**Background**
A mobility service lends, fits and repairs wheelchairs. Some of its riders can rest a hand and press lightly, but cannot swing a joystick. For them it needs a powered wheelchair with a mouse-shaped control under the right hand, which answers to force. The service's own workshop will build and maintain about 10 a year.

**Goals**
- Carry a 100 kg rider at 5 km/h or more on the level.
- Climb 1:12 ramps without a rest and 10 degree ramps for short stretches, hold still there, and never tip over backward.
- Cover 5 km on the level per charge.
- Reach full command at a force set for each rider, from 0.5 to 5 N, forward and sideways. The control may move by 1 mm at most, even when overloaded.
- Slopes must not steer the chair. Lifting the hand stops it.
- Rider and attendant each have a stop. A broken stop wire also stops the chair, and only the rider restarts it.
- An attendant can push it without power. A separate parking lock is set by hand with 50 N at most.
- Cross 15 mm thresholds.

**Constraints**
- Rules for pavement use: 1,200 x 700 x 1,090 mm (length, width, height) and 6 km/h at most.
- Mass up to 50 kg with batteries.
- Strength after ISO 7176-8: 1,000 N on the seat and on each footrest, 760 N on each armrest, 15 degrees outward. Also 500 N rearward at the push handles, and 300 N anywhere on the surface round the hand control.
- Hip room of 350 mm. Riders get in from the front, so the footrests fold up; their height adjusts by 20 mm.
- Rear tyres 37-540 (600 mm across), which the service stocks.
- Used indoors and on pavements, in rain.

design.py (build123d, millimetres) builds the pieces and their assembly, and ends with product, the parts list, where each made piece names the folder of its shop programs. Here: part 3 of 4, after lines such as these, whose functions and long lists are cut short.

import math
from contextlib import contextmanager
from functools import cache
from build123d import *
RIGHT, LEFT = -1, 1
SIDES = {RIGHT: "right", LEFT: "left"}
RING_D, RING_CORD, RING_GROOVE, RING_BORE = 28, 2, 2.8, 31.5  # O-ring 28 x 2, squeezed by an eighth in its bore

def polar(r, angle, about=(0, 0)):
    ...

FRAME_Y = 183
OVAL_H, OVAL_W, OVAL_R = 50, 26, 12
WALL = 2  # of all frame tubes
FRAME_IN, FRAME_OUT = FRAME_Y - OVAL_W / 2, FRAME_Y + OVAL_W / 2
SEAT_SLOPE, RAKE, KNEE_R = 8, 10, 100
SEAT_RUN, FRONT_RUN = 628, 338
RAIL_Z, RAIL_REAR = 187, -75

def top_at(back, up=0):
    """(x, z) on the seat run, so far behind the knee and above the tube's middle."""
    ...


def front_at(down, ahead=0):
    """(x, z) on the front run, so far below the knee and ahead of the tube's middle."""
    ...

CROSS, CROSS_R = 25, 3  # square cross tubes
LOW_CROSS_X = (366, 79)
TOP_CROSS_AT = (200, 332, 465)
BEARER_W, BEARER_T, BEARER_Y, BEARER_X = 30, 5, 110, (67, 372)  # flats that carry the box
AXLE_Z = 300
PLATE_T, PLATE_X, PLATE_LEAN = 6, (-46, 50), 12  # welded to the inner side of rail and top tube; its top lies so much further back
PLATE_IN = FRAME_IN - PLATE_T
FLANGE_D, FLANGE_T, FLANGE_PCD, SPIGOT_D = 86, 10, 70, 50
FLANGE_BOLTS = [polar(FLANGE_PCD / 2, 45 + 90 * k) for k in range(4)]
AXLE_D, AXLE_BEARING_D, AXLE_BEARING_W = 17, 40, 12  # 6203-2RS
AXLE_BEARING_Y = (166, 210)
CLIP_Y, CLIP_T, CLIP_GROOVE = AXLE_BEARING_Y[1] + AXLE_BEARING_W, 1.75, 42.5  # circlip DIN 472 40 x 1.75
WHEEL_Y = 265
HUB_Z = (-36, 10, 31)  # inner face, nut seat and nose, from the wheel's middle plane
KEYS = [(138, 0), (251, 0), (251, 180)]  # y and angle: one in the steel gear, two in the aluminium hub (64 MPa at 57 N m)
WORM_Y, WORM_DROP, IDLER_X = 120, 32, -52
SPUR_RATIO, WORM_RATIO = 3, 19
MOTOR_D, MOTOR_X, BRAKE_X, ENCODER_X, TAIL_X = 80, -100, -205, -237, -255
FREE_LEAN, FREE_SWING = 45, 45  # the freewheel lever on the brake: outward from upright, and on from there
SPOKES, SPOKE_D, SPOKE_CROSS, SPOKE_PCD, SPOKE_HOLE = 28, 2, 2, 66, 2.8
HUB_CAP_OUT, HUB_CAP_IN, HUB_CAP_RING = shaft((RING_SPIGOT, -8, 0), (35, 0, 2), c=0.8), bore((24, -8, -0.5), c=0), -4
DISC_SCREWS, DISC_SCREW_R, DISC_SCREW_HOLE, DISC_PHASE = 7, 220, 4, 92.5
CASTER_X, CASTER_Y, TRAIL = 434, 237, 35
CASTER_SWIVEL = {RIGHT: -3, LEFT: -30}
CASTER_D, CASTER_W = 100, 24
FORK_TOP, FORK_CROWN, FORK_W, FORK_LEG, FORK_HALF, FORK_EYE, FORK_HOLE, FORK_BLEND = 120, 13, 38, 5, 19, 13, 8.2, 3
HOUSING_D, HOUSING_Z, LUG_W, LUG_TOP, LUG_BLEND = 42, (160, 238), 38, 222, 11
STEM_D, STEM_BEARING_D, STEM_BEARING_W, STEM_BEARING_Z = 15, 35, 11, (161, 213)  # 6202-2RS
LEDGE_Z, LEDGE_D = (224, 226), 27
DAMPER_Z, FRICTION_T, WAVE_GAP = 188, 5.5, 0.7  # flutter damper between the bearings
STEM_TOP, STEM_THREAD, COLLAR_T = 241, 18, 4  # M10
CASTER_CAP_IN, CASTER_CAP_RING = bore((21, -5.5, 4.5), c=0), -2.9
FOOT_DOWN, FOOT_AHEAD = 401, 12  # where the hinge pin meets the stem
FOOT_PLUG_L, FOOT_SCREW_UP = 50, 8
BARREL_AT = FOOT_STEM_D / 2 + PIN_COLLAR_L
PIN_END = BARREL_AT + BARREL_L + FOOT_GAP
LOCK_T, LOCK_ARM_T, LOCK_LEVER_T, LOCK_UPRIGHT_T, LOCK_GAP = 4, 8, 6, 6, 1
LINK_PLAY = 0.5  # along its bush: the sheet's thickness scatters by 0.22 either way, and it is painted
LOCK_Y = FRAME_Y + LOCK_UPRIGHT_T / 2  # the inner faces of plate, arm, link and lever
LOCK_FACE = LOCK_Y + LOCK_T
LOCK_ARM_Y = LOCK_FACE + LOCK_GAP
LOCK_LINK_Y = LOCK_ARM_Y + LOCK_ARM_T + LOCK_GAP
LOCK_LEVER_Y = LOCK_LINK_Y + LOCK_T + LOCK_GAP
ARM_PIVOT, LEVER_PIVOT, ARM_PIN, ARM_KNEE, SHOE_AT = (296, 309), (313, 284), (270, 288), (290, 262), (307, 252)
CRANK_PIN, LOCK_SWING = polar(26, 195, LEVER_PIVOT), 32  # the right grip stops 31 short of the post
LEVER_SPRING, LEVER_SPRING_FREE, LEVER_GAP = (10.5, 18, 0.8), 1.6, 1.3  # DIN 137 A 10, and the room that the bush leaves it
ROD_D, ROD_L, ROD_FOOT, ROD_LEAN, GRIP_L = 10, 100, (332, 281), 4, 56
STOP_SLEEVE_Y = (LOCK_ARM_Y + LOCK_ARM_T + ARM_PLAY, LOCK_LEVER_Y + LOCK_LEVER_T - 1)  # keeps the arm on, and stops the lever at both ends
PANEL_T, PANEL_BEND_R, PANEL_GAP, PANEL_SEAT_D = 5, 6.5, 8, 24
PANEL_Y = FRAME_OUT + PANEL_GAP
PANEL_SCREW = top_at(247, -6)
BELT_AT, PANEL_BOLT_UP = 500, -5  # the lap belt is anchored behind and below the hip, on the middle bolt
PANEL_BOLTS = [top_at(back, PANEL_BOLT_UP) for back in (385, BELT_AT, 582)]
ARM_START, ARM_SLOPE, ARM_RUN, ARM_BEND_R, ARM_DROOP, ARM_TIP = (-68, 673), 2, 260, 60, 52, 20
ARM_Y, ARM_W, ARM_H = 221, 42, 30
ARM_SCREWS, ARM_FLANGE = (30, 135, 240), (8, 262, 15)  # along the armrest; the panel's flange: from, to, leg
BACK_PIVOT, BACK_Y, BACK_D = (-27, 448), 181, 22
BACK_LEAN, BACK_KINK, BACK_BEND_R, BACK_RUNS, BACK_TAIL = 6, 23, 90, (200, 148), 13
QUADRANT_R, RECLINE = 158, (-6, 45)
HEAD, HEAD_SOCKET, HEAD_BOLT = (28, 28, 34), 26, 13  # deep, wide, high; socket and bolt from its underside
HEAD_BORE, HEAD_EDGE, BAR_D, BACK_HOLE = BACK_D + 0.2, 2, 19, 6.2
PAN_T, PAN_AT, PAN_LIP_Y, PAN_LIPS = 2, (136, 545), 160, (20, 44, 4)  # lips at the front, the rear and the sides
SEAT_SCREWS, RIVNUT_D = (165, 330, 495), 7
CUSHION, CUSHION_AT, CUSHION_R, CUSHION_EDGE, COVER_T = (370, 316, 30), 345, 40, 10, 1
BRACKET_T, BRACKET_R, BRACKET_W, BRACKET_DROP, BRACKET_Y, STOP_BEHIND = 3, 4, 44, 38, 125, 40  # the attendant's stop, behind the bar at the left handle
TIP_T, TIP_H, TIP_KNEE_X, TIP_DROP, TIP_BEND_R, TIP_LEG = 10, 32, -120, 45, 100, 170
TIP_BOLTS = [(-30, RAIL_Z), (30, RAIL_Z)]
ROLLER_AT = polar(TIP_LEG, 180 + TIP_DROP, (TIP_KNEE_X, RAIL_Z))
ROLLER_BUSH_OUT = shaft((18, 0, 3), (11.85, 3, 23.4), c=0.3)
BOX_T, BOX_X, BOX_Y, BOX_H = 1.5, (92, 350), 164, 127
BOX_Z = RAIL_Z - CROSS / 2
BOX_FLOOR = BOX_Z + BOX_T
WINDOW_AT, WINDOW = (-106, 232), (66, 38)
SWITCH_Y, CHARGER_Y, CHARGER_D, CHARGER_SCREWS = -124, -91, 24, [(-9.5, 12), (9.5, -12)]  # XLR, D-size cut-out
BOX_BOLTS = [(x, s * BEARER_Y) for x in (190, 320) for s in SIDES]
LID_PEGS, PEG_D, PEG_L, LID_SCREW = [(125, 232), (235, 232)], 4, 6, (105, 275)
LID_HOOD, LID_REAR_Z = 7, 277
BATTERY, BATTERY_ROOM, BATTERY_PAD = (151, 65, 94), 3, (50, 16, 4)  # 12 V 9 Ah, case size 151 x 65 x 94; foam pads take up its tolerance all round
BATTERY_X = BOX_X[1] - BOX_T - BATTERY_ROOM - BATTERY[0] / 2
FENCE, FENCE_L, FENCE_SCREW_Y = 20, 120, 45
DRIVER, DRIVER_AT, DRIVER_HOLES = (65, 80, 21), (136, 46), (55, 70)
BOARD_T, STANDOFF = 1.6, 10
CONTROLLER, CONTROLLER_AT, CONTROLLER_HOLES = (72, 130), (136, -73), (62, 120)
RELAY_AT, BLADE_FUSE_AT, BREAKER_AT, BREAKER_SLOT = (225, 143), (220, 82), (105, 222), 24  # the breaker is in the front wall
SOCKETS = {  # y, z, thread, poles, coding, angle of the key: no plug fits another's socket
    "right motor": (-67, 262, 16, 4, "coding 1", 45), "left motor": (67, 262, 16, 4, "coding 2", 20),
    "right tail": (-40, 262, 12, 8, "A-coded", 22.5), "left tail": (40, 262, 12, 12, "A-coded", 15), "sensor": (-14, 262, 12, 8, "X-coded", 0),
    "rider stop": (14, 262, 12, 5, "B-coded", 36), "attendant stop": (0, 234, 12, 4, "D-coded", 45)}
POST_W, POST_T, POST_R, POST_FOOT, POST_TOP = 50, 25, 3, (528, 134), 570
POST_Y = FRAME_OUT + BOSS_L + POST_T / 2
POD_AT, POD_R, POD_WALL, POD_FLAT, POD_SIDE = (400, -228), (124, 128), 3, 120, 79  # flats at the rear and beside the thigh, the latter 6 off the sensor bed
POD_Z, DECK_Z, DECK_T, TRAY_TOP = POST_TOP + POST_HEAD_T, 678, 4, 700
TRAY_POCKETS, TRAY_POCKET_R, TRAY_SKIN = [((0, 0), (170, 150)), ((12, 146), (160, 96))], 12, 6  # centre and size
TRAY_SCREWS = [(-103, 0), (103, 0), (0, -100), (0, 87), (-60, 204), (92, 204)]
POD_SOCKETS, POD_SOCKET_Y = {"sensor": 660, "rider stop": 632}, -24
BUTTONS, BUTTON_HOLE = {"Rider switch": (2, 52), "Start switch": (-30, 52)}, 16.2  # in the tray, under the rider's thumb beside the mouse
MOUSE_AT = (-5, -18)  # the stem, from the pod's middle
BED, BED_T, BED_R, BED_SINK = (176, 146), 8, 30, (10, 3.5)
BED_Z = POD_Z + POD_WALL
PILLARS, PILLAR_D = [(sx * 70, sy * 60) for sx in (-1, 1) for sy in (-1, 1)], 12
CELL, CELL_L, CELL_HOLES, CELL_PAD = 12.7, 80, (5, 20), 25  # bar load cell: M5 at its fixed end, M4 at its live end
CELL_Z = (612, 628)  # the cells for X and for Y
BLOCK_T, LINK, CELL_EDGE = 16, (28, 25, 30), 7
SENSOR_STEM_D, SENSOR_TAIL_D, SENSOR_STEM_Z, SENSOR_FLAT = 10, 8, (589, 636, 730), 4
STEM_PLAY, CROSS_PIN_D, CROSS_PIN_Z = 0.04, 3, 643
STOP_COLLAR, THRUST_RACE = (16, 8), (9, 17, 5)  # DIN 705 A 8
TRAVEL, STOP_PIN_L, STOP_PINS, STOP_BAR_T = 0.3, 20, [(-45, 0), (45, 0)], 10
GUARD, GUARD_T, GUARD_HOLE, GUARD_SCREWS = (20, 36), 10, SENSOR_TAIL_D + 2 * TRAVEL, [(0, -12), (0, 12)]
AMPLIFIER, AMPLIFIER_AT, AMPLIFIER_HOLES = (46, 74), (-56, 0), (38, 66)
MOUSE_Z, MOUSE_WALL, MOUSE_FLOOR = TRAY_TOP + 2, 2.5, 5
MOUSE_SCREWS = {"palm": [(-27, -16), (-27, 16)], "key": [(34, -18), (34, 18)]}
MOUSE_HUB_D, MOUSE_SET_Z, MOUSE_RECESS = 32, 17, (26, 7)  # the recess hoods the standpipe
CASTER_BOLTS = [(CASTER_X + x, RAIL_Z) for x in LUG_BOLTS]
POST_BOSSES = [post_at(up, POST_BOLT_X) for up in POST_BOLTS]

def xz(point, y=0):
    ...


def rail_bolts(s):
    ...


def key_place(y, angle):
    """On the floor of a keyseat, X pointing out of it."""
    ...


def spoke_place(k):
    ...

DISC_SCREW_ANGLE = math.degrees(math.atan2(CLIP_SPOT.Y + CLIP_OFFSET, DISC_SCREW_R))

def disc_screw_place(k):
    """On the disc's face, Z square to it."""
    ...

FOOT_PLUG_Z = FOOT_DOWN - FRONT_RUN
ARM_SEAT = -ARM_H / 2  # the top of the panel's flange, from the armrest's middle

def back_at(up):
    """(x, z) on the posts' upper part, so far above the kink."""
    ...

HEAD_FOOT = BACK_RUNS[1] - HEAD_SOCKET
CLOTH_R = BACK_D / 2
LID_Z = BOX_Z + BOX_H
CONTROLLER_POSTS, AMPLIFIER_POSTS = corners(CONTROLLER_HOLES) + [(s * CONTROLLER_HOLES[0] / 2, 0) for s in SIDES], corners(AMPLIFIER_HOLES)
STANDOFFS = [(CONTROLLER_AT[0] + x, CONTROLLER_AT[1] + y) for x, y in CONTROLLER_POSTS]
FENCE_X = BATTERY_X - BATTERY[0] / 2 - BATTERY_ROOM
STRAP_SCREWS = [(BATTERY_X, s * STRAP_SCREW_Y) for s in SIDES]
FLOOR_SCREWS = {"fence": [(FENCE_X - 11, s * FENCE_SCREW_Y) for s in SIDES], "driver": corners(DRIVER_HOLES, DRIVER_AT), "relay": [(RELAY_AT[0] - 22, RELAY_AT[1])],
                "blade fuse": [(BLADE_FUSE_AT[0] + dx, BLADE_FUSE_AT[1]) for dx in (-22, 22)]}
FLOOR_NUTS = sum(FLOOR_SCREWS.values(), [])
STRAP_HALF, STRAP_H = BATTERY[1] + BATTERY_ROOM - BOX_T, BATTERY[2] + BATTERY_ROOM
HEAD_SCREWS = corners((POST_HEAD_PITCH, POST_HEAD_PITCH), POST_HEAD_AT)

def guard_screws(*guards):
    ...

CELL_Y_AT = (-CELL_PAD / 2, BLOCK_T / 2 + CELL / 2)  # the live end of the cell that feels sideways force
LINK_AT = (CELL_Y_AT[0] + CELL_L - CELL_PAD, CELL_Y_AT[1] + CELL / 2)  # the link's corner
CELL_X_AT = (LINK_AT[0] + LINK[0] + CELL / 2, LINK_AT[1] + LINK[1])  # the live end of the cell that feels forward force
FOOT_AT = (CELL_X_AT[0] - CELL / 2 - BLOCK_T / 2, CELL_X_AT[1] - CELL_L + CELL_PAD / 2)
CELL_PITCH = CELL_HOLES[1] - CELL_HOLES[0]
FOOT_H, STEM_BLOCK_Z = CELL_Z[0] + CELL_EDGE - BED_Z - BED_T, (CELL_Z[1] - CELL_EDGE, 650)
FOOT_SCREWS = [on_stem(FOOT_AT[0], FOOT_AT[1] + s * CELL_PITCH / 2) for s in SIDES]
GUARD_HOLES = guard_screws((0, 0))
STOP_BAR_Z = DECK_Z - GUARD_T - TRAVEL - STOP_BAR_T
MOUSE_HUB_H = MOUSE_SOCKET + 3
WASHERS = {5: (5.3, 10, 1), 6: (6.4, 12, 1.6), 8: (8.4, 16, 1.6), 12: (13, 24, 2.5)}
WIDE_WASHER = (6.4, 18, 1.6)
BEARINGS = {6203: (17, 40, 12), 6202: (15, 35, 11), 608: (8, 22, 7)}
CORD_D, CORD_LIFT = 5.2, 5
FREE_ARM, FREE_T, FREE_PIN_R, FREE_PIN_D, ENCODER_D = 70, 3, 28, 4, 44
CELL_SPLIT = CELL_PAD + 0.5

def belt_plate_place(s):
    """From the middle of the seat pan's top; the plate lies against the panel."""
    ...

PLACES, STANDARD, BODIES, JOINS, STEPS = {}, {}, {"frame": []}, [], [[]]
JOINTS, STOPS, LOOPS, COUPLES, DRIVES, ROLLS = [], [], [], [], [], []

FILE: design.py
UP, DOWN, FORWARD, REARWARD = (0, 0, 1), (0, 0, -1), (1, 0, 0), (-1, 0, 0)
FLIP = Rot(180, 0, 0)


def at(point, way=UP, x=None):
    return Plane(point, x_dir=x, z_dir=way).location


def outward(s, point, y, turn=0):
    """At a point of the side view, Z pointing away from the middle plane."""
    return at(xz(point, s * y), (0, s, 0), xz(polar(1, turn)))


def side_view(s, y, t):
    """For a flat piece of thickness t whose inner face lies at y."""
    return Plane.XZ.offset(y if s == RIGHT else -y - t).location


def way_of(place, way=UP):
    return [round(v, 5) for v in (place * Pos(way)).position - place.position]


def spot(place, point=(0, 0, 0)):
    return [round(v, 3) for v in (place * Pos(point)).position]


def copy(piece, place, body="frame"):
    PLACES.setdefault(piece, []).append(place)
    name = f"{piece}-{len(PLACES[piece])}"
    BODIES.setdefault(body, []).append(name)
    return name


def step(names, way, travel, **how):
    STEPS[-1].append({"put": list(names), "from": list(way), "travel": travel, **how})
    return names


def put(piece, place, way=None, travel=40, body="frame", **how):
    """One copy in a step of its own; it comes along its Z unless a way is given."""
    return step([copy(piece, place, body)], way or way_of(place), travel, **how)[0]


def put_all(piece, places, travel=40, body="frame"):
    """Copies that come along their Z; those that come the same way share a step."""
    names, ways = [copy(piece, place, body) for place in places], [way_of(place) for place in places]
    for way in dict.fromkeys(map(tuple, ways)):
        step([name for name, own in zip(names, ways) if tuple(own) == way], way, travel)
    return names


@contextmanager
def built_aside(name, way=None, travel=0, path=None):
    STEPS.append([])
    yield
    steps = STEPS.pop()
    STEPS[-1] += [{"group": name, "steps": steps}, {"put": ["@" + name], **({"path": path} if path else {"from": list(way), "travel": travel})}]


def join(how, first, *others):
    JOINS.extend([first, other, how] for other in others)


def standard(piece, bought, **more):
    STANDARD[piece] = {"bought": bought, **more}
    return piece


def screws(kind, d, length, places, body="frame", black=False):
    norm = {"Cap": "ISO4762 M", "Button": "ISO7380 M", "Set": "ISO4026 M", "Tapping": "TAPPING "}[kind]
    piece = f"{kind} screw {'' if kind == 'Tapping' else 'M'}{d}x{length}{' black' if black else ''}"
    return put_all(standard(piece, f"{norm}{d}x{length}", finish="blackened steel" if black else "stainless steel"), places, length + 10, body)


def lock_nuts(d, places, body="frame"):
    return put_all(standard(f"Lock nut M{d}", f"ISO7040 M{d}"), places, 25, body)


def thin_nuts(d, places, pitch=None, travel=25):
    size = f"M{d}x{pitch}" if pitch else f"M{d}"
    return put_all(standard(f"Thin nut {size}", f"ISO4035 {size}"), places, travel)


def washers(d, places, body="frame"):
    return put_all(standard(f"Washer M{d}", f"ISO7089 M{d}"), places, 30, body)


def washed_nuts(d, places, body="frame"):
    washers(d, places, body)
    lock_nuts(d, [place * Pos(0, 0, WASHERS[d][2]) for place in places], body)


def inserts(d, places, into, body="frame"):
    join("press", into, *put_all(standard(f"Insert M{d}", f"INSERT M{d}x8"), places, 12, body))


def bolts(kind, d, length, places, grip, body="frame"):
    """Screws through work that is grip thick, with lock nuts."""
    names = screws(kind, d, length, places, body)
    lock_nuts(d, [place * Pos(0, 0, -grip) * FLIP for place in places], body)
    return names


def bearing(size, place, inner_body, outer_body, way, travel, seat):
    rings = [copy(standard(f"Bearing {size} {ring} ring", f"BEARING {size}"), place, body) for ring, body in (("inner", inner_body), ("outer", outer_body))]
    step(rings, way, travel)
    join("press", seat, rings[1])
    return rings[0]


def ringed_in(piece, place, z, into, body="frame"):
    """A cap or ring that its O-ring holds in a bore."""
    with built_aside(f"{piece.lower()} {len(PLACES.get(piece, [])) + 1}", way_of(place), 40):
        carrier = put(piece, place, body=body)
        ring = put(standard("O-ring", f"ORING {RING_D}x{RING_CORD}"), place * Pos(0, 0, z), body=body, in_place="opened")
    join("press", ring, carrier, into)


def hinge(name, on, point, axis, **more):
    JOINTS.append({"name": name, "type": "hinge", "on": on, "moves": name, "at": list(point), "axis": list(axis), **more})


def stops(joint, ends, *between):
    STOPS.extend({"joint": joint, "at": end, "between": list(between)} for end in ends)


def side_frame(s):
    middle, out = Pos(0, s * FRAME_Y), (0, s, 0)
    top = put(f"{SIDES[s].title()} top tube", middle, out)
    rail = put(f"{SIDES[s].title()} rail", middle, REARWARD)
    join("weld", rail, top, put("Lock upright", side_view(s, FRAME_Y - LOCK_UPRIGHT_T / 2, LOCK_UPRIGHT_T), UP))
    for tube, points in ((top, POST_BOSSES[1:] * (s == RIGHT)), (rail, rail_bolts(s)[8])):
        join("weld", tube, *put_all("Large crush sleeve", [outward(s, p, FRAME_IN) for p in points]))
    for piece, point in zip(("Front panel spacer", "Panel spacer", "Belt spacer", "Panel spacer"), (PANEL_SCREW, *PANEL_BOLTS)):
        join("weld", top, put(piece, outward(s, point, FRAME_IN)))
    join("weld", put("Drive plate", side_view(s, PLATE_IN, PLATE_T), (0, -s, 0)), top, rail)
    return top, rail


SEAT = Pos(xz(top_at(0, OVAL_H / 2))) * Rot(0, -SEAT_SLOPE, 0)
POST = Pos(xz(POST_FOOT, -POST_Y)) * Rot(0, -RAKE, 0)
CORD_GRIPS = {
    "side": outward(RIGHT, top_at(272, -3), FRAME_OUT, 90),
    "seat": SEAT * at((-TOP_CROSS_AT[1], -120, -(OVAL_H + CROSS) / 2), DOWN, (0, -1, 0)),
    "pan": SEAT * at((-PAN_AT[1], 70, -26), REARWARD, (0, 1, 0)),
    "post": POST * at((-10, POST_T / 2, 200), (0, 1, 0), UP),
    **{name: at((x, -146, BOX_Z), DOWN, FORWARD) for name, x in zip(("front", "rear"), LOW_CROSS_X)},
}


def frame():
    """TIG welded in a jig, heat-treated, bored in line for both axles and powder coated; then the rivet nuts, plugs and sleeves go on."""
    tops, rails = {}, {}
    tops[RIGHT], rails[RIGHT] = side_frame(RIGHT)
    across_frame = [at((x, 0, RAIL_Z), (0, 1, 0), DOWN) for x in LOW_CROSS_X] + [at(xz(top_at(back)), (0, 1, 0), xz(polar(-1, SEAT_SLOPE))) for back in TOP_CROSS_AT]
    cross = put_all("Cross tube", across_frame)
    with built_aside("left side frame", (0, 1, 0), 40):
        tops[LEFT], rails[LEFT] = side_frame(LEFT)
    for s in SIDES:
        join("weld", rails[s], *cross[:2])
        join("weld", tops[s], *cross[2:])
        join("weld", put("Box bearer", Pos(0, s * BEARER_Y, BOX_Z - BEARER_T), DOWN), *cross[:2])
    for s in SIDES:
        join("crimp", tops[s], *put_all("Rivet nut", [SEAT * Pos(-back, s * FRAME_Y) for back in SEAT_SCREWS], 20))
        join("press", tops[s], put("Oval plug", at(xz(top_at(SEAT_RUN), s * FRAME_Y), xz(polar(-1, SEAT_SLOPE)), xz(polar(1, 90 + SEAT_SLOPE)))))
        join("press", rails[s], put("Oval plug", at((RAIL_REAR, s * FRAME_Y, RAIL_Z), REARWARD, UP)))
        join("glue", tops[s], put(f"{SIDES[s].title()} sleeve", Pos(0, s * FRAME_Y), (0, s, 0)))
        place = footrest_place(s) * Pos(0, 0, FOOT_PLUG_Z)
        join("glue", tops[s], put("Foot plug", place, way_of(place, DOWN), FOOT_PLUG_L + 10))
    for name, tube in (("side", tops[RIGHT]), ("seat", cross[3]), ("front", cross[0]), ("rear", cross[1])):
        join("glue", tube, put("Cord grip", CORD_GRIPS[name], travel=15))
    for back, tube in zip(TOP_CROSS_AT, cross[2:]):
        join("glue", tube, put("Seat strip", SEAT * Pos(-back, 0, (CROSS - OVAL_H) / 2)))
    return tops


WHEEL_TURN = DISC_PHASE - DISC_SCREW_ANGLE

def drive(s):
    side, axle_at, out, inward = SIDES[s], (0, AXLE_Z), (0, s, 0), (0, -s, 0)
    wheel, idler, rotor, free = (f"{side} {name}" for name in ("wheel", "idler", "rotor", "freewheel"))
    fixed, turning = outward(s, axle_at, 0), outward(s, axle_at, 0, WHEEL_TURN)
    motor = at((0, s * WORM_Y, AXLE_Z - WORM_DROP), FORWARD, UP)
    with built_aside(f"{side} axle", out, 70):
        support = put("Bearing support", fixed)
        rings = [bearing(6203, fixed * Pos(0, 0, AXLE_BEARING_Y[0]), wheel, "frame", out, 70, support)]
        between = fixed * Pos(0, 0, AXLE_BEARING_Y[0] + AXLE_BEARING_W)
        put("Axle outer spacer", between, travel=60)
        put("Axle inner spacer", between, travel=60, body=wheel)
        rings.append(bearing(6203, fixed * Pos(0, 0, AXLE_BEARING_Y[1]), wheel, "frame", out, 30, support))
        join("snap", support, put("Circlip", fixed * Pos(0, 0, CLIP_Y), travel=15))
        axle = put("Axle", turning, inward, 140, wheel)
        join("press", axle, *rings)
        put("Hub spacer", turning * Pos(0, 0, CLIP_Y), travel=80, body=wheel)
        for key in KEYS:
            join("press", axle, put("Key", turning * key_place(*key), way_of(turning * key_place(*key), FORWARD), 20, wheel))
    with built_aside(f"{side} gearmotor", path=[[0, -s * 56, 0], [-200, 0, 0]]):
        case, stator, brake, encoder = copy(f"{side.title()} gearbox", Pos(0, 0, AXLE_Z)), copy("Motor stator", motor), copy("Brake", motor), copy("Encoder", motor)
        output, worm_wheel = copy("Output gear", turning, wheel), copy("Worm wheel", outward(s, (IDLER_X, AXLE_Z), 0), idler)
        armature, discs = copy("Motor rotor", motor, rotor), [copy(disc, motor, rotor) for disc in ("Brake disc", "Encoder disc")]
        lever_at = at((ENCODER_X - FREE_T / 2, s * WORM_Y, AXLE_Z - WORM_DROP), (-s, 0, 0), (0, *polar(1, 90 - s * FREE_LEAN)))
        lever = copy("Freewheel lever", lever_at, free)
        step([case, stator, brake, encoder, output, worm_wheel, armature, *discs, lever], inward, 60)
    screws("Cap", 6, 25, [fixed * Pos(x, y, FRAME_IN + FLANGE_T) for x, y in FLANGE_BOLTS])
    hinge(wheel, "frame", (0, s * WHEEL_Y, AXLE_Z), (0, 1, 0))
    hinge(idler, "frame", (IDLER_X, s * WORM_Y, AXLE_Z), (0, 1, 0))
    hinge(rotor, "frame", spot(motor, (0, 0, MOTOR_X)), FORWARD)
    # The lever's cam lifts the brake's pressure plate, rests in a detent and opens a switch in the stop chain, all inside the brake
    # The gears stay in mesh: the worm's lead of 9.5 degrees lets an attendant push the chair.
    hinge(free, "frame", spot(lever_at), way_of(lever_at), range=[0, FREE_SWING], holds_by=[lever, brake])
    stops(free, (0, FREE_SWING), lever, brake)
    COUPLES.append({"follows": idler, "drive": wheel, "ratio": -SPUR_RATIO, "between": [worm_wheel, output], "unit": True})
    COUPLES.append({"follows": rotor, "drive": idler, "ratio": WORM_RATIO, "between": [armature, worm_wheel], "unit": True})
    # 0.64 N m rated and 1.33 N m at the driver's limit, times 57, times 0.76 for both stages; 3000 rpm / 57 is 5.95 km/h.
    # The 100 mm casters limit the chair to steps of 10 mm.
    DRIVES.append({"joint": wheel, "by": [case, output], "rated": 27.5, "peak": 57, "speed": 315, "brake": True})


def anti_tip(s):
    roller = f"{SIDES[s]} roller"
    with built_aside(f"{SIDES[s]} anti-tip arm", path=[[0, -s * 20, 0], [-150, 0, 0]]):
        put("Anti-tip arm", side_view(s, PLATE_IN - TIP_T, TIP_T))
        place = outward(s, ROLLER_AT, PLATE_IN - TIP_T) * FLIP
        length = ROLLER_BUSH_OUT[-1][1] + WASHERS[8][2]
        washers(8, [place])
        put("Anti-tip roller", place * Pos(0, 0, WASHERS[8][2] + 0.2), body=roller)
        put("Roller bush", place * Pos(0, 0, length) * FLIP, way_of(place))
        bolts("Cap", 8, 45, [place * Pos(0, 0, length)], length + TIP_T)
    bolts("Cap", 8, 55, [outward(s, p, FRAME_OUT) for p in TIP_BOLTS], OVAL_W + PLATE_T + TIP_T)
    hinge(roller, "frame", spot(place), (0, 1, 0))


def parking_lock(s):
    lever, link, arm = (f"{SIDES[s]} lock {name}" for name in ("lever", "link", "arm"))
    out, link_face, lever_face = (0, s, 0), LOCK_LINK_Y + LOCK_T + LINK_PLAY, LOCK_LEVER_Y + LOCK_LEVER_T
    put("Lock plate", side_view(s, LOCK_Y, LOCK_T), out)
    put("Arm bush", outward(s, ARM_PIVOT, LOCK_FACE))
    put("Lever bush", outward(s, LEVER_PIVOT, LOCK_FACE))
    with built_aside(f"{SIDES[s]} lock arm", out, 30):
        arm_plate = put("Lock arm", side_view(s, LOCK_ARM_Y, LOCK_ARM_T), out, body=arm)
        join("weld", arm_plate, put("Lock shoe", outward(s, SHOE_AT, LOCK_ARM_Y), body=arm))
        put("Link bush", outward(s, ARM_PIN, LOCK_LINK_Y - LOCK_GAP), body=arm)
        put("Lock link", side_view(s, LOCK_LINK_Y, LOCK_T), out, body=link)
        washers(5, [outward(s, ARM_PIN, link_face)], arm)
        screws("Button", 5, 12, [outward(s, ARM_PIN, link_face + WASHERS[5][2])], arm)
    stop = put("Stop sleeve", outward(s, ARM_PIVOT, STOP_SLEEVE_Y[0]))
    screws("Button", 6, 40, [outward(s, ARM_PIVOT, STOP_SLEEVE_Y[1])])
    with built_aside(f"{SIDES[s]} lock lever", out, 30):
        lever_plate = put("Lock lever", side_view(s, LOCK_LEVER_Y, LOCK_LEVER_T), out, body=lever)
        along = at(xz(ROD_FOOT, s * (lever_face + ROD_D / 2)), xz(polar(1, 90 - ROD_LEAN)))
        join("weld", lever_plate, put("Lever rod", along, out, body=lever))
        join("press", lever_plate, put(standard("Crank dowel", "ISO2338 6x10"), outward(s, CRANK_PIN, lever_face - 10), body=lever))
        put("Lever grip", along * Pos(0, 0, ROD_L), travel=30, body=lever)
    top = outward(s, LEVER_PIVOT, lever_face)
    spring = put("Wave washer M10", top)
    put("Wide washer M6", top * Pos(0, 0, LEVER_GAP))
    screws("Button", 6, 45, [top * Pos(0, 0, LEVER_GAP + WIDE_WASHER[2])])
    washed_nuts(6, [outward(s, p, LOCK_Y - LOCK_UPRIGHT_T) * FLIP for p in (ARM_PIVOT, LEVER_PIVOT)])
    hinge(lever, "frame", spot(top), (0, 1, 0), range=[0, LOCK_SWING], holds_by=[spring, lever_plate])
    hinge(link, lever, xz(CRANK_PIN, s * (LOCK_LINK_Y + LOCK_T / 2)), (0, 1, 0))
    hinge(arm, "frame", xz(ARM_PIVOT, s * (LOCK_ARM_Y + LOCK_ARM_T / 2)), (0, 1, 0))
    LOOPS.append({"between": [link, arm], "at": xz(ARM_PIN, s * (LOCK_LINK_Y + LOCK_T / 2)), "axis": [0, 1, 0]})
    stops(lever, (0, LOCK_SWING), lever_plate, stop)


def caster(s):
    swivel, wheel = f"{SIDES[s]} swivel", f"{SIDES[s]} caster wheel"
    fixed = Pos(CASTER_X, s * CASTER_Y) * Rot(0, 0, 90 + 90 * s)
    turning = Pos(CASTER_X, s * CASTER_Y) * Rot(0, 0, CASTER_SWIVEL[s])
    axle, width = turning * Pos(TRAIL, 0, CASTER_D / 2) * Rot(90, 0, 0), BEARINGS[608][2]
    with built_aside(f"{SIDES[s]} caster", (0, s, 0), 40):
        housing_copy = put("Caster housing", fixed)
        bearing(6202, fixed * Pos(0, 0, STEM_BEARING_Z[1]), swivel, "frame", DOWN, 70, housing_copy)
        put("Stem inner spacer", turning, DOWN, 60, swivel)
        put("Damper spring", turning * Pos(0, 0, DAMPER_Z + FRICTION_T), DOWN, 40, swivel)
        with built_aside(f"{SIDES[s]} damper", DOWN, 60):
            ringed_in("Friction ring", fixed * Pos(0, 0, DAMPER_Z), FRICTION_T / 2, put("Stem outer spacer", fixed))
        bearing(6202, fixed * Pos(0, 0, STEM_BEARING_Z[0]), swivel, "frame", DOWN, 20, housing_copy)
        with built_aside(f"{SIDES[s]} fork", DOWN, 90):
            fork = put("Caster fork", turning, body=swivel)
            join("press", fork, put("Caster stem", turning, DOWN, 140, swivel))
            put("Caster riser", turning, travel=130, body=swivel)
            with built_aside(f"{SIDES[s]} caster wheel", DOWN, 80):
                core, tyre = step([copy("Caster core", axle, wheel), copy("Caster tyre", axle, wheel)], UP, 40)
                bearing(608, axle * Pos(0, 0, CASTER_W / 2 - width), swivel, wheel, way_of(axle), 20, core)
                put("Caster sleeve", axle * Pos(0, 0, width - CASTER_W / 2), way_of(axle, DOWN), 30, swivel)
                bearing(608, axle * Pos(0, 0, -CASTER_W / 2), swivel, wheel, way_of(axle, DOWN), 20, core)
                put_all("Caster side ring", [axle * turn * Pos(0, 0, CASTER_W / 2) for turn in (Rot(), FLIP)], 10, swivel)
            bolts("Button", 8, 50, [axle * (Rot() if s == RIGHT else FLIP) * Pos(0, 0, FORK_W / 2)], FORK_W, swivel)
        put("Stem collar", turning * Pos(0, 0, LEDGE_Z[0]), body=swivel)
        lock_nuts(10, [turning * Pos(0, 0, LEDGE_Z[0] + COLLAR_T)], swivel)
        ringed_in("Caster cap", fixed * Pos(0, 0, HOUSING_Z[1]), CASTER_CAP_RING, housing_copy)
    screws("Button", 8, 40, [outward(s, p, FRAME_IN) * FLIP for p in CASTER_BOLTS])
    hinge(swivel, "frame", spot(turning, (0, 0, STEM_BEARING_Z[0])), UP)
    hinge(wheel, swivel, spot(axle), way_of(turning, (0, 1, 0)))
    ROLLS.append([wheel, tyre])


def socket_place(name):
    y, z = SOCKETS[name][:2]
    return at((BOX_X[0], y, z), REARWARD)


def socket(name, place, wall):
    put(f"{name.capitalize()} socket", place, travel=25)
    thin_nuts(SOCKETS[name][2], [place * Pos(0, 0, -wall) * FLIP], 1)


CHARGER = at((BOX_X[1] - BOX_T, CHARGER_Y, WINDOW_AT[1]), FORWARD, (0, 1, 0))
MAIN_SWITCH = at((BOX_X[1], SWITCH_Y, WINDOW_AT[1]), FORWARD, UP)
BREAKER_PLACE = at((BOX_X[1] - BOX_T, *BREAKER_AT), FORWARD, UP)
BATTERIES = {s: Pos(BATTERY_X, s * BATTERY[1] / 2, BOX_FLOOR) for s in SIDES}
CONTROLLER_PLACE = Pos(*CONTROLLER_AT, BOX_Z + STANDOFF)


def equipment_box():
    def floor_screws(name, foot):
        screws("Button", 4, 8, [Pos(x, y, BOX_FLOOR + foot) for x, y in FLOOR_SCREWS[name]])

    def clinch_nuts(d, sheet, places):
        join("press", sheet, *put_all(standard(f"Clinch nut M{d}", f"CLINCH M{d}"), places, 10))

    def pads(on, places):
        join("glue", on, *put_all("Battery pad", places, 10))

    middles = [s * BATTERY[1] / 2 for s in SIDES]
    with built_aside("box", path=[[0, 0, 32], [570, 0, 0]]):
        base = put("Box base", Pos(0, 0, BOX_Z))
        clinch_nuts(6, base, [Pos(x, y, BOX_FLOOR) for x, y in BOX_BOLTS])
        clinch_nuts(4, base, [at((x, y, BOX_Z), DOWN) for x, y in FLOOR_NUTS] + [at((BOX_X[1] - BOX_T, *LID_SCREW), REARWARD)])
        for s in SIDES:
            pegs = [copy("Lid peg", outward(s, p, BOX_Y - BOX_T)) for p in LID_PEGS]
            join("press", base, *step(pegs, (0, -s, 0), 15))
        fence = put("Battery fence", at((FENCE_X, 0, BOX_FLOOR), (0, 1, 0), REARWARD), UP, 130)
        floor_screws("fence", WALL)
        posts = [at((x, y, BOX_Z)) for x, y in STANDOFFS]
        join("press", base, *step([copy(standard("Standoff", f"STANDOFF M3x{STANDOFF}"), place) for place in posts], DOWN, 15))
        put("Controller board", CONTROLLER_PLACE, travel=130)
        screws("Button", 3, 6, [place * Pos(0, 0, STANDOFF + BOARD_T) for place in posts])
        for piece, point, name in (("Motor driver", DRIVER_AT, "driver"), ("Relay", RELAY_AT, "relay"), ("Blade fuse holder", BLADE_FUSE_AT, "blade fuse")):
            put(piece, Pos(*point, BOX_FLOOR), travel=130)
            floor_screws(name, 3)
        for on, x, way in ((fence, FENCE_X, FORWARD), (base, BOX_X[1] - BOX_T, REARWARD)):
            pads(on, [at((x, y, BOX_FLOOR + FENCE / 2 + 1), way, (0, 1, 0)) for y in middles])
        for name in SOCKETS:
            socket(name, socket_place(name), BOX_T)
        join("snap", base, put(standard("Main switch", "SWITCH rocker", finish="black plastic"), MAIN_SWITCH, travel=25))
        put("Charger socket", CHARGER, REARWARD, 20)
        screws("Button", 3, 6, [CHARGER * Pos(x, y, BOX_T) for x, y in CHARGER_SCREWS])
        put("Breaker", BREAKER_PLACE, REARWARD, 25)
        thin_nuts(12, [BREAKER_PLACE * Pos(0, 0, BOX_T)], 1)
        for s in SIDES:
            put("Battery", BATTERIES[s], travel=130)
        with built_aside("strap", UP, 130):
            top = Pos(BATTERY_X, 0, BOX_FLOOR + STRAP_H)
            strap = put("Battery strap", top)
            clinch_nuts(4, strap, [Pos(x, y, BOX_FLOOR + BOX_T) for x, y in STRAP_SCREWS])
            pads(strap, [top * at((0, y, 0), DOWN, (0, 1, 0)) for y in middles] + [top * at((0, s * (STRAP_HALF + BOX_T), -STRAP_H / 2), (0, -s, 0), UP) for s in SIDES])
        screws("Button", 4, 8, [at((x, y, BOX_Z), DOWN) for x, y in STRAP_SCREWS])
        STEPS[-1].append({"put": [copy("Box lid", Pos(0, 0, LID_Z))], "path": [[LID_HOOD - 0.5, 0, 0], [0, 0, 26], [280, 0, 0]]})
        screws("Button", 4, 8, [at((BOX_X[1] + BOX_T, *LID_SCREW), FORWARD)])
    screws("Button", 6, 12, [at((x, y, BOX_Z - BEARER_T), DOWN) for x, y in BOX_BOLTS])
    for name in SOCKETS:
        put(f"{name.capitalize()} plug", socket_place(name), travel=12)


def panel(s):
    sheet = put(f"{SIDES[s].title()} panel", side_view(s, PANEL_Y, PANEL_T), (0, s, 0))
    for d, length, points in ((6, 50, [PANEL_SCREW]), (8, 55, PANEL_BOLTS[:-1])):  # their nuts are brought in under the seat from the front
        screws("Button", d, length, [outward(s, p, PANEL_Y + PANEL_T) for p in points])
        nuts = [copy(standard(f"Lock nut M{d}", f"ISO7040 M{d}"), outward(s, p, FRAME_IN) * FLIP) for p in points]
        STEPS[-1].append({"put": nuts, "path": [[0, -s * 30, 0], [0, 0, -50], [650, 0, 0]]})
    bolts("Button", 8, 55, [outward(s, PANEL_BOLTS[-1], PANEL_Y + PANEL_T)], PANEL_Y + PANEL_T - PLATE_IN)
    return sheet


def fit_armrest(s):
    place = Pos(xz(ARM_START, s * ARM_Y)) * Rot(0, -ARM_SLOPE, 0)
    with built_aside(f"{SIDES[s]} armrest", way_of(place), 60):
        core = put("Arm core", place)
        join("overmould", put("Armrest", place), core)
    screws("Button", 5, 12, [place * at((along, 0, ARM_SEAT - PANEL_T), DOWN) for along in ARM_SCREWS])


BACK = Pos(xz(BACK_PIVOT)) * Rot(0, -BACK_LEAN, 0)
BAR = BACK * Pos(xz(back_at(HEAD_FOOT + BAR_D / 2 + 1))) * Rot(0, -BACK_KINK, 0)
BRACKET = BAR * Pos(0, BRACKET_Y, -BRACKET_DROP)
STOP_BUTTON = BRACKET * Pos(-STOP_BEHIND, 0, BRACKET_T)
CABLE_CLIPS = [BACK * Pos(0, BACK_Y, up) * Rot(0, 0, 25) for up in (QUADRANT_R + 15, 16)]


def back(panels):
    heads = {s: BACK * Pos(xz(back_at(HEAD_FOOT), s * BACK_Y)) * Rot(0, -BACK_KINK, 0) for s in SIDES}
    points = [BACK_PIVOT, polar(QUADRANT_R, 90 + BACK_LEAN, BACK_PIVOT)]
    with built_aside("back", REARWARD, 150):
        posts = {RIGHT: put("Back post", BACK * Pos(0, -BACK_Y), body="back")}
        cloth = put("Back cloth", BACK * at((CLOTH_R, 0, 0), FORWARD, (0, 1, 0)), body="back", along=posts[RIGHT])
        posts[LEFT] = put("Back post", BACK * Pos(0, BACK_Y), body="back", along=cloth)
        for s in SIDES:
            join("press", posts[s], *put_all("Back boss", [BACK * at((0, s * (BACK_Y - BACK_D / 2), up), (0, s, 0)) for up in (0, QUADRANT_R)], body="back"))
        join("clamp", posts[LEFT], *[put("Cable clip", place, way_of(place, REARWARD), 20, "back") for place in CABLE_CLIPS])
        with built_aside("push bar", way_of(BAR), 70):
            bar = put("Back bar", BAR * at((0, 0, 0), (0, 1, 0), FORWARD), body="back")
            join("weld", bar, *[put("Post head", heads[s], (0, s, 0), body="back") for s in SIDES], put("Stop bracket", BRACKET, way_of(BAR, REARWARD), body="back"))
            put("Stop button", STOP_BUTTON, travel=45, body="back")
            put("Stop button nut", STOP_BUTTON * Pos(0, 0, -BRACKET_T) * FLIP, body="back")
        put_all("Push handle", [heads[s] * at((-HEAD[0] / 2, 0, HEAD_BOLT), REARWARD) for s in SIDES], body="back")
        screws("Button", 6, 45, [heads[s] * at((HEAD[0] / 2, 0, HEAD_BOLT), FORWARD) for s in SIDES], "back", black=True)
    for s in SIDES:
        clamp = put_all("Wide washer M6", [outward(s, p, PANEL_Y + PANEL_T) for p in points], body="back")[1]
        bolt = screws("Button", 6, 55, [outward(s, p, PANEL_Y + PANEL_T + WIDE_WASHER[2]) for p in points], "back")[1]
        washed_nuts(6, [outward(s, p, BACK_Y - BACK_D / 2) * FLIP for p in points], "back")
    # The back is set with a key: its four bolts clamp the posts' bosses to the panels.
    hinge("back", "frame", xz(BACK_PIVOT), (0, 1, 0), range=list(RECLINE), holds_by=[clamp, panels[LEFT]])
    stops("back", RECLINE, bolt, panels[LEFT])


def seat():
    pan = put("Seat pan", SEAT, travel=60)
    screws("Button", 5, 16, [SEAT * Pos(-back, s * FRAME_Y, PAN_T) for back in SEAT_SCREWS for s in SIDES], black=True)
    join("glue", pan, put("Cord grip", CORD_GRIPS["pan"], travel=15))
    with built_aside("cushion", way_of(SEAT), 280):
        place = SEAT * Pos(-CUSHION_AT, 0, PAN_T)
        foam = put("Cushion", place)
        join("glue", foam, put("Cushion cover", place))
    join("glue", pan, foam)
    belt = SEAT * Pos(-BELT_AT, 0, PAN_T)
    step([copy("Lap belt", belt)] + [copy("Belt end plate", belt * belt_plate_place(s)) for s in SIDES], way_of(SEAT), 90)


def rear_wheel(s):
    body, out = f"{SIDES[s]} wheel", (0, s, 0)
    place = outward(s, (0, AXLE_Z), WHEEL_Y, WHEEL_TURN)
    with built_aside(body, out, 70):
        hub, rim = put("Hub", place, body=body), put("Rim", place, body=body, travel=60)
        spokes = [put("Spoke", place * spoke_place(k), body=body, in_place="threaded") for k in range(SPOKES)]
        tyre = put("Tyre", place, body=body, in_place="opened")  # stretched over the rim
        join("press", rim, tyre)
        for k in range(DISC_SCREWS):
            hook = place * spoke_place(k * SPOKES // DISC_SCREWS)
            join("clamp", spokes[k * SPOKES // DISC_SCREWS], put("Disc clip", place * disc_screw_place(k), way_of(hook, (0, -1, 0)), 12, body))
        put("Wheel disc", place, body=body)
        screws("Tapping", 3.5, 9.5, [place * disc_screw_place(k) for k in range(DISC_SCREWS)], body)
    washed_nuts(12, [place * Pos(0, 0, HUB_Z[1])], body)
    ringed_in("Hub cap", place * Pos(0, 0, HUB_Z[2]), HUB_CAP_RING, hub, body)
    ROLLS.append([body, tyre])


def footrest_place(s):
    return Pos(xz(front_at(FOOT_DOWN, FOOT_AHEAD), s * FRAME_Y)) * Rot(0, -RAKE, 0)


def footrest(s, top_tube):
    body, place = f"{SIDES[s]} footplate", footrest_place(s)
    pin, axis = place * at((0, 0, 0), REARWARD), way_of(place, (-s, 0, 0))
    with built_aside(f"{SIDES[s]} footrest", way_of(place, DOWN), 100):
        stem = put("Foot stem", place)
        join("weld", stem, put("Foot pin", pin))
        plate = put(f"{SIDES[s].title()} footplate", place, way_of(pin), 130, body, turn={"at": spot(pin), "axis": axis, "angle": 45})  # slid on half raised
        spring = put("Wave spring", pin * Pos(0, 0, PIN_END) * FLIP, way_of(pin))  # its bore centres on the journal
        put("Pin cap", pin * Pos(0, 0, PIN_END))
        screws("Cap", 6, 20, [pin * Pos(0, 0, PIN_END + 8)], black=True)
    screws("Button", 6, 35, [place * at((-FOOT_AHEAD - OVAL_H / 2, 0, FOOT_PLUG_Z + FOOT_SCREW_UP), REARWARD)], black=True)
    hinge(body, "frame", spot(pin, (0, 0, BARREL_AT)), axis, range=[0, 90], holds_by=[spring, plate])
    stops(body, [0], plate, stem)
    stops(body, [90], plate, top_tube)


POD, STEM = Pos(*POD_AT), Pos(*POD_AT) * Pos(*MOUSE_AT)
POD_SOCKET = {name: POD * at((-POD_FLAT, POD_SOCKET_Y, z), REARWARD) for name, z in POD_SOCKETS.items()}
BUTTON_PLACES = {piece: POD * Pos(x, y, TRAY_TOP) for piece, (x, y) in BUTTONS.items()}
RACE_Z = BED_Z + BED_T + GUARD_T
AMPLIFIER_LIFT = 8
AMPLIFIER_PLACE = POD * Pos(*AMPLIFIER_AT, BED_Z + BED_T + AMPLIFIER_LIFT)
CELLS = STEM * Pos(*CELL_X_AT, CELL_Z[0]) * Rot(0, 0, -90), STEM * Pos(*CELL_Y_AT, CELL_Z[1])


def cell(place, on, moves, axis):
    # A load cell gives a little under the rider's hand, and its own flexure brings it back
    step([copy("Load cell fixed end", place, on), copy("Load cell live end", place, moves)], axis, 40)
    JOINTS.append({"name": moves, "type": "slide", "on": on, "moves": moves, "at": spot(place, (CELL_SPLIT, 0, 0)), "axis": list(axis), "range": [-TRAVEL, TRAVEL], "holds_by": "hand"})


def force_sensor():
    """Bed, foot, the cell for X, link, the cell for Y and block, each screwed to the last, and the stem, glued and pinned to the block."""
    foot, link = STEM * Pos(*FOOT_AT, BED_Z + BED_T), STEM * Pos(*LINK_AT, CELL_Z[0] - CELL_EDGE)
    with built_aside("load cells", UP, 40):
        put("Sensor foot", foot)
        cell(CELLS[0], "frame", "forward force", FORWARD)
        screws("Cap", 5, 25, [foot * at((-BLOCK_T / 2, s * CELL_PITCH / 2, FOOT_H - CELL_EDGE), REARWARD) for s in SIDES])
        put("Sensor link", link, body="forward force")
        screws("Cap", 4, 40, [link * at((0, hole, CELL_EDGE), REARWARD) for hole in CELL_HOLES], "forward force")
        with built_aside("stem", UP, 40):
            block = put("Stem block", STEM * Pos(0, 0, STEM_BLOCK_Z[0]), body="sideways force")
            stem = put("Sensor stem", STEM, travel=70, body="sideways force")
            join("glue", block, stem)
            join("press", block, put(standard("Cross pin", "ISO2338 3x24"), STEM * at((-12, 0, CROSS_PIN_Z), FORWARD), body="sideways force"))
            cell(CELLS[1], "forward force", "sideways force", (0, 1, 0))
            screws("Cap", 4, 25, [STEM * at((s * CELL_PITCH / 2, -BLOCK_T / 2, CELL_Z[1]), (0, -1, 0)) for s in SIDES], "sideways force")
        screws("Cap", 5, 35, [link * at((hole, LINK[1], CELL_EDGE + CELL_Z[1] - CELL_Z[0]), (0, 1, 0)) for hole in CELL_HOLES], "forward force")
        collar = STEM * Pos(0, 0, RACE_Z + THRUST_RACE[2] + TRAVEL)
        put("Stop collar", collar, DOWN, 30, "sideways force")
        screws("Set", 4, 4, [collar * at(((SENSOR_TAIL_D - STEM_PLAY) / 2 + 4, 0, STOP_COLLAR[1] / 2), FORWARD)], "sideways force")


def stop_bar():
    """It and the collar are set with a feeler gauge from the open side, before the pod goes on."""
    place, body = STEM * Pos(0, 0, STOP_BAR_Z), "sideways force"
    with built_aside("stop bar", UP, 80):
        bar = put("Stop bar", place, body=body)
        pins = put_all(standard("Stop pin", f"ISO2338 {SENSOR_TAIL_D}x{STOP_PIN_L}"), [place * Pos(p) for p in STOP_PINS], 30, body)
        join("press", bar, *pins)
    screws("Set", 5, 8, [place * at((0, SENSOR_FLAT + 8, STOP_BAR_T / 2), (0, 1, 0))], body)
    return pins


def mouse():
    place, body = STEM * Pos(0, 0, MOUSE_Z), "sideways force"
    with built_aside("mouse", UP, 40):
        base = put("Mouse base", place, body=body)
        inserts(4, [place * at((0, MOUSE_HUB_D / 2, MOUSE_SET_Z), (0, 1, 0))], base, body)
        join("glue", base, put("Hand module", place * Pos(0, 0, MOUSE_HUB_H), body=body))
        for shell, points in MOUSE_SCREWS.items():
            put(f"Mouse {shell}", place, body=body, travel=50)
            screws("Tapping", 2.9, 9.5, [place * at((x, y, 2.8), DOWN) for x, y in points], body)
    screws("Set", 4, 10, [place * at((0, SENSOR_FLAT + 10, MOUSE_SET_Z), (0, 1, 0))], body)


def hand_input():
    bed_top, guard_z, deck_top = BED_Z + BED_T, DECK_Z - GUARD_T, DECK_Z + DECK_T
    with built_aside("hand input", (0, -1, 0), 260):
        put("Sensor bed", POD * Pos(0, 0, BED_Z))
        put("Overload guard", STEM * Pos(0, 0, bed_top))
        screws("Button", 5, 12, [POD * at((x, y, BED_Z + BED_SINK[1]), DOWN) for x, y in GUARD_HOLES])
        put("Thrust race", STEM * Pos(0, 0, RACE_Z))
        force_sensor()
        put_all("Pillar", [POD * Pos(x, y, bed_top) for x, y in PILLARS])
        screws("Button", 5, 16, [POD * at((x, y, BED_Z + BED_SINK[1]), DOWN) for x, y in FOOT_SCREWS + PILLARS])
        holes = [AMPLIFIER_PLACE * Pos(p) for p in AMPLIFIER_POSTS]
        put_all("Board spacer", [hole * Pos(0, 0, -AMPLIFIER_LIFT) for hole in holes])
        put("Amplifier board", AMPLIFIER_PLACE, travel=100)
        screws("Button", 3, 16, [hole * Pos(0, 0, BOARD_T) for hole in holes])
        pins = stop_bar()
        with built_aside("deck", UP, 70):
            put("Deck", POD * Pos(0, 0, DECK_Z))
            guards = step([copy("Overload guard", STEM * Pos(x, y, guard_z)) for x, y in STOP_PINS], DOWN, 40)
            screws("Button", 5, 12, [POD * Pos(x, y, deck_top) for x, y in guard_screws(*STOP_PINS)])
        screws("Button", 5, 12, [POD * Pos(x, y, deck_top) for x, y in PILLARS])
        with built_aside("tray", UP, 60):
            tray = put("Tray", POD * Pos(0, 0, deck_top))
            inserts(4, [POD * at((x, y, deck_top), DOWN) for x, y in TRAY_SCREWS], tray)
            join("glue", tray, put("Standpipe", STEM * Pos(0, 0, TRAY_TOP)))
            for piece, place in BUTTON_PLACES.items():
                put(piece, place)
                thin_nuts(16, [place * Pos(0, 0, -TRAY_SKIN) * FLIP], 1)
        screws("Button", 4, 12, [POD * at((x, y, DECK_Z), DOWN) for x, y in TRAY_SCREWS])
        with built_aside("pod", DOWN, 110):
            put("Pod", POD * Pos(0, 0, POD_Z))
            for name, place in POD_SOCKET.items():
                socket(name, place, POD_WALL)
        with built_aside("post", DOWN, 30):
            tube = put("Post", POST)
            join("weld", tube, put("Post plate", POD * Pos(0, 0, POST_TOP)))
            join("weld", tube, *put_all("Post boss", [outward(RIGHT, p, POST_Y + POST_T / 2) * FLIP for p in POST_BOSSES]))
            join("press", tube, put("Post plug", POST * FLIP))
            join("glue", tube, put("Cord grip", CORD_GRIPS["post"], travel=15))
        screws("Cap", 5, 16, [POD * at((x, y, POST_TOP), DOWN) for x, y in HEAD_SCREWS], black=True)
        for name, place in POD_SOCKET.items():
            put(f"{name.capitalize()} plug", place, travel=12)
        mouse()
    screws("Button", 8, 45, [outward(RIGHT, p, FRAME_IN) * FLIP for p in POST_BOSSES])
    for joint in ("forward force", "sideways force"):
        stops(joint, (-TRAVEL, TRAVEL), pins[0], guards[0])


def lay_out():
    tops = frame()
    for s in SIDES:
        drive(s)
    for s in SIDES:
        anti_tip(s)
        parking_lock(s)
    equipment_box()
    seat()
    panels = {s: panel(s) for s in SIDES}
    back(panels)
    for s in SIDES:
        fit_armrest(s)
        caster(s)
        footrest(s, tops[s])
        rear_wheel(s)
    hand_input()

def copies(piece, shape):
    return [place * shape for place in PLACES[piece]]


# ======== Cables ========
# Rail 24 V: two 12 V 9 Ah cells in series; a 30 A breaker, reset or pulled from outside, guards and isolates them; 22 A climbing, 46 A for seconds.
#   Breaker, main relay (70 A), motor driver (2 x 25 A, limited to 23 A each): 4 mm2 wire, with flag receptacles on the cells.
#   Driver, motor socket and plug (two 16 A poles for each lead), each motor (11 A rated, 23 A peak): 2 x 2.5 mm2 cable.
# Rail 24 V logic: a 5 A blade fuse behind the breaker guards its 0.75 mm2 wires; main switch, JST VH plug, controller's own 2 A fuse; 0.8 A.
#   Charger socket (2 A): plus at the blade fuse, minus at the cells; its third pin blocks driving at the controller.
#   Stop chain, all normally closed, 0.25 mm2 on JST XH plugs: the switch of each freewheel lever (tail sockets), attendant's button, rider's switch.
#   It feeds a self-holding relay on the controller, which only the rider's start switch pulls in, and which a watchdog drops 80 ms after the program hangs.
#   That relay feeds the main relay's coil (0.1 A) and both brakes (0.28 A each), which the controller switches on their minus side:
#   any break in the chain cuts the drives and drops the brakes until start is pressed again. The start switch's ring shows ready, and flashes on low cells.
# Rail 5 V: the controller's converter, 0.2 A: microcontroller, both encoders (tail sockets), amplifier board and hand module (sensor cable).
#   Each load cell goes to its own converter on the amplifier board, which also carries the accelerometer; the driver takes two pulse-width signals.
# The controller's nine plugs all differ in series or poles: VH 2 supply; XH 2 attendant, 3 driver, 4 relay, 5 rider, 8 right and 9 left tail; PH 2 charger, 8 sensor.

CONTROLLER_PLUGS = {"right tail": (-28, -43), "left tail": (-28, -17.5), "sensor": (-28, 16.5), "rider stop": (-28, 37.5), "attendant stop": (-28, 50.5),
                    "supply": (28, -43), "charger": (28, -28), "relay": (28, 28), "driver": (28, 44)}
AMPLIFIER_PLUGS = {"host": (-17, -6), "hand": (-17, 18), "cell x": (17, -15), "cell y": (17, 15)}
PLUG_H = BOARD_T + 7


def cable(d, finish, start, start_way, *between, end, end_way, moving=("frame", 0)):
    """The ways at the ends point out of the terminals; between them the cable runs smoothly through its points. moving: a body, and how many points it carries."""
    points = [Vector(p) for p in (start, *between, end)]
    ways = [Vector(start_way), *((c - b).normalized() + (b - a).normalized() for a, b, c in zip(points, points[1:], points[2:])), -Vector(end_way)]
    bodies = [moving[0] if k < moving[1] else "frame" for k in range(len(points))]
    return {"d": d, "finish": finish, "through": [[body, [round(v, 1) for v in p], [round(v, 3) for v in w.normalized()]] for body, p, w in zip(bodies, points, ways)]}


def arch(d, finish, a, b, z):
    """From one upright terminal to another, over the height z."""
    return cable(d, finish, a, UP, ((a[0] + b[0]) / 2, (a[1] + b[1]) / 2, z), end=b, end_way=UP)


def gripped(name, reach=12):
    """A cable's points through a cord grip, against the grip's X."""
    return [spot(CORD_GRIPS[name], (x, 0, CORD_LIFT)) for x in (reach, 0, -reach)]
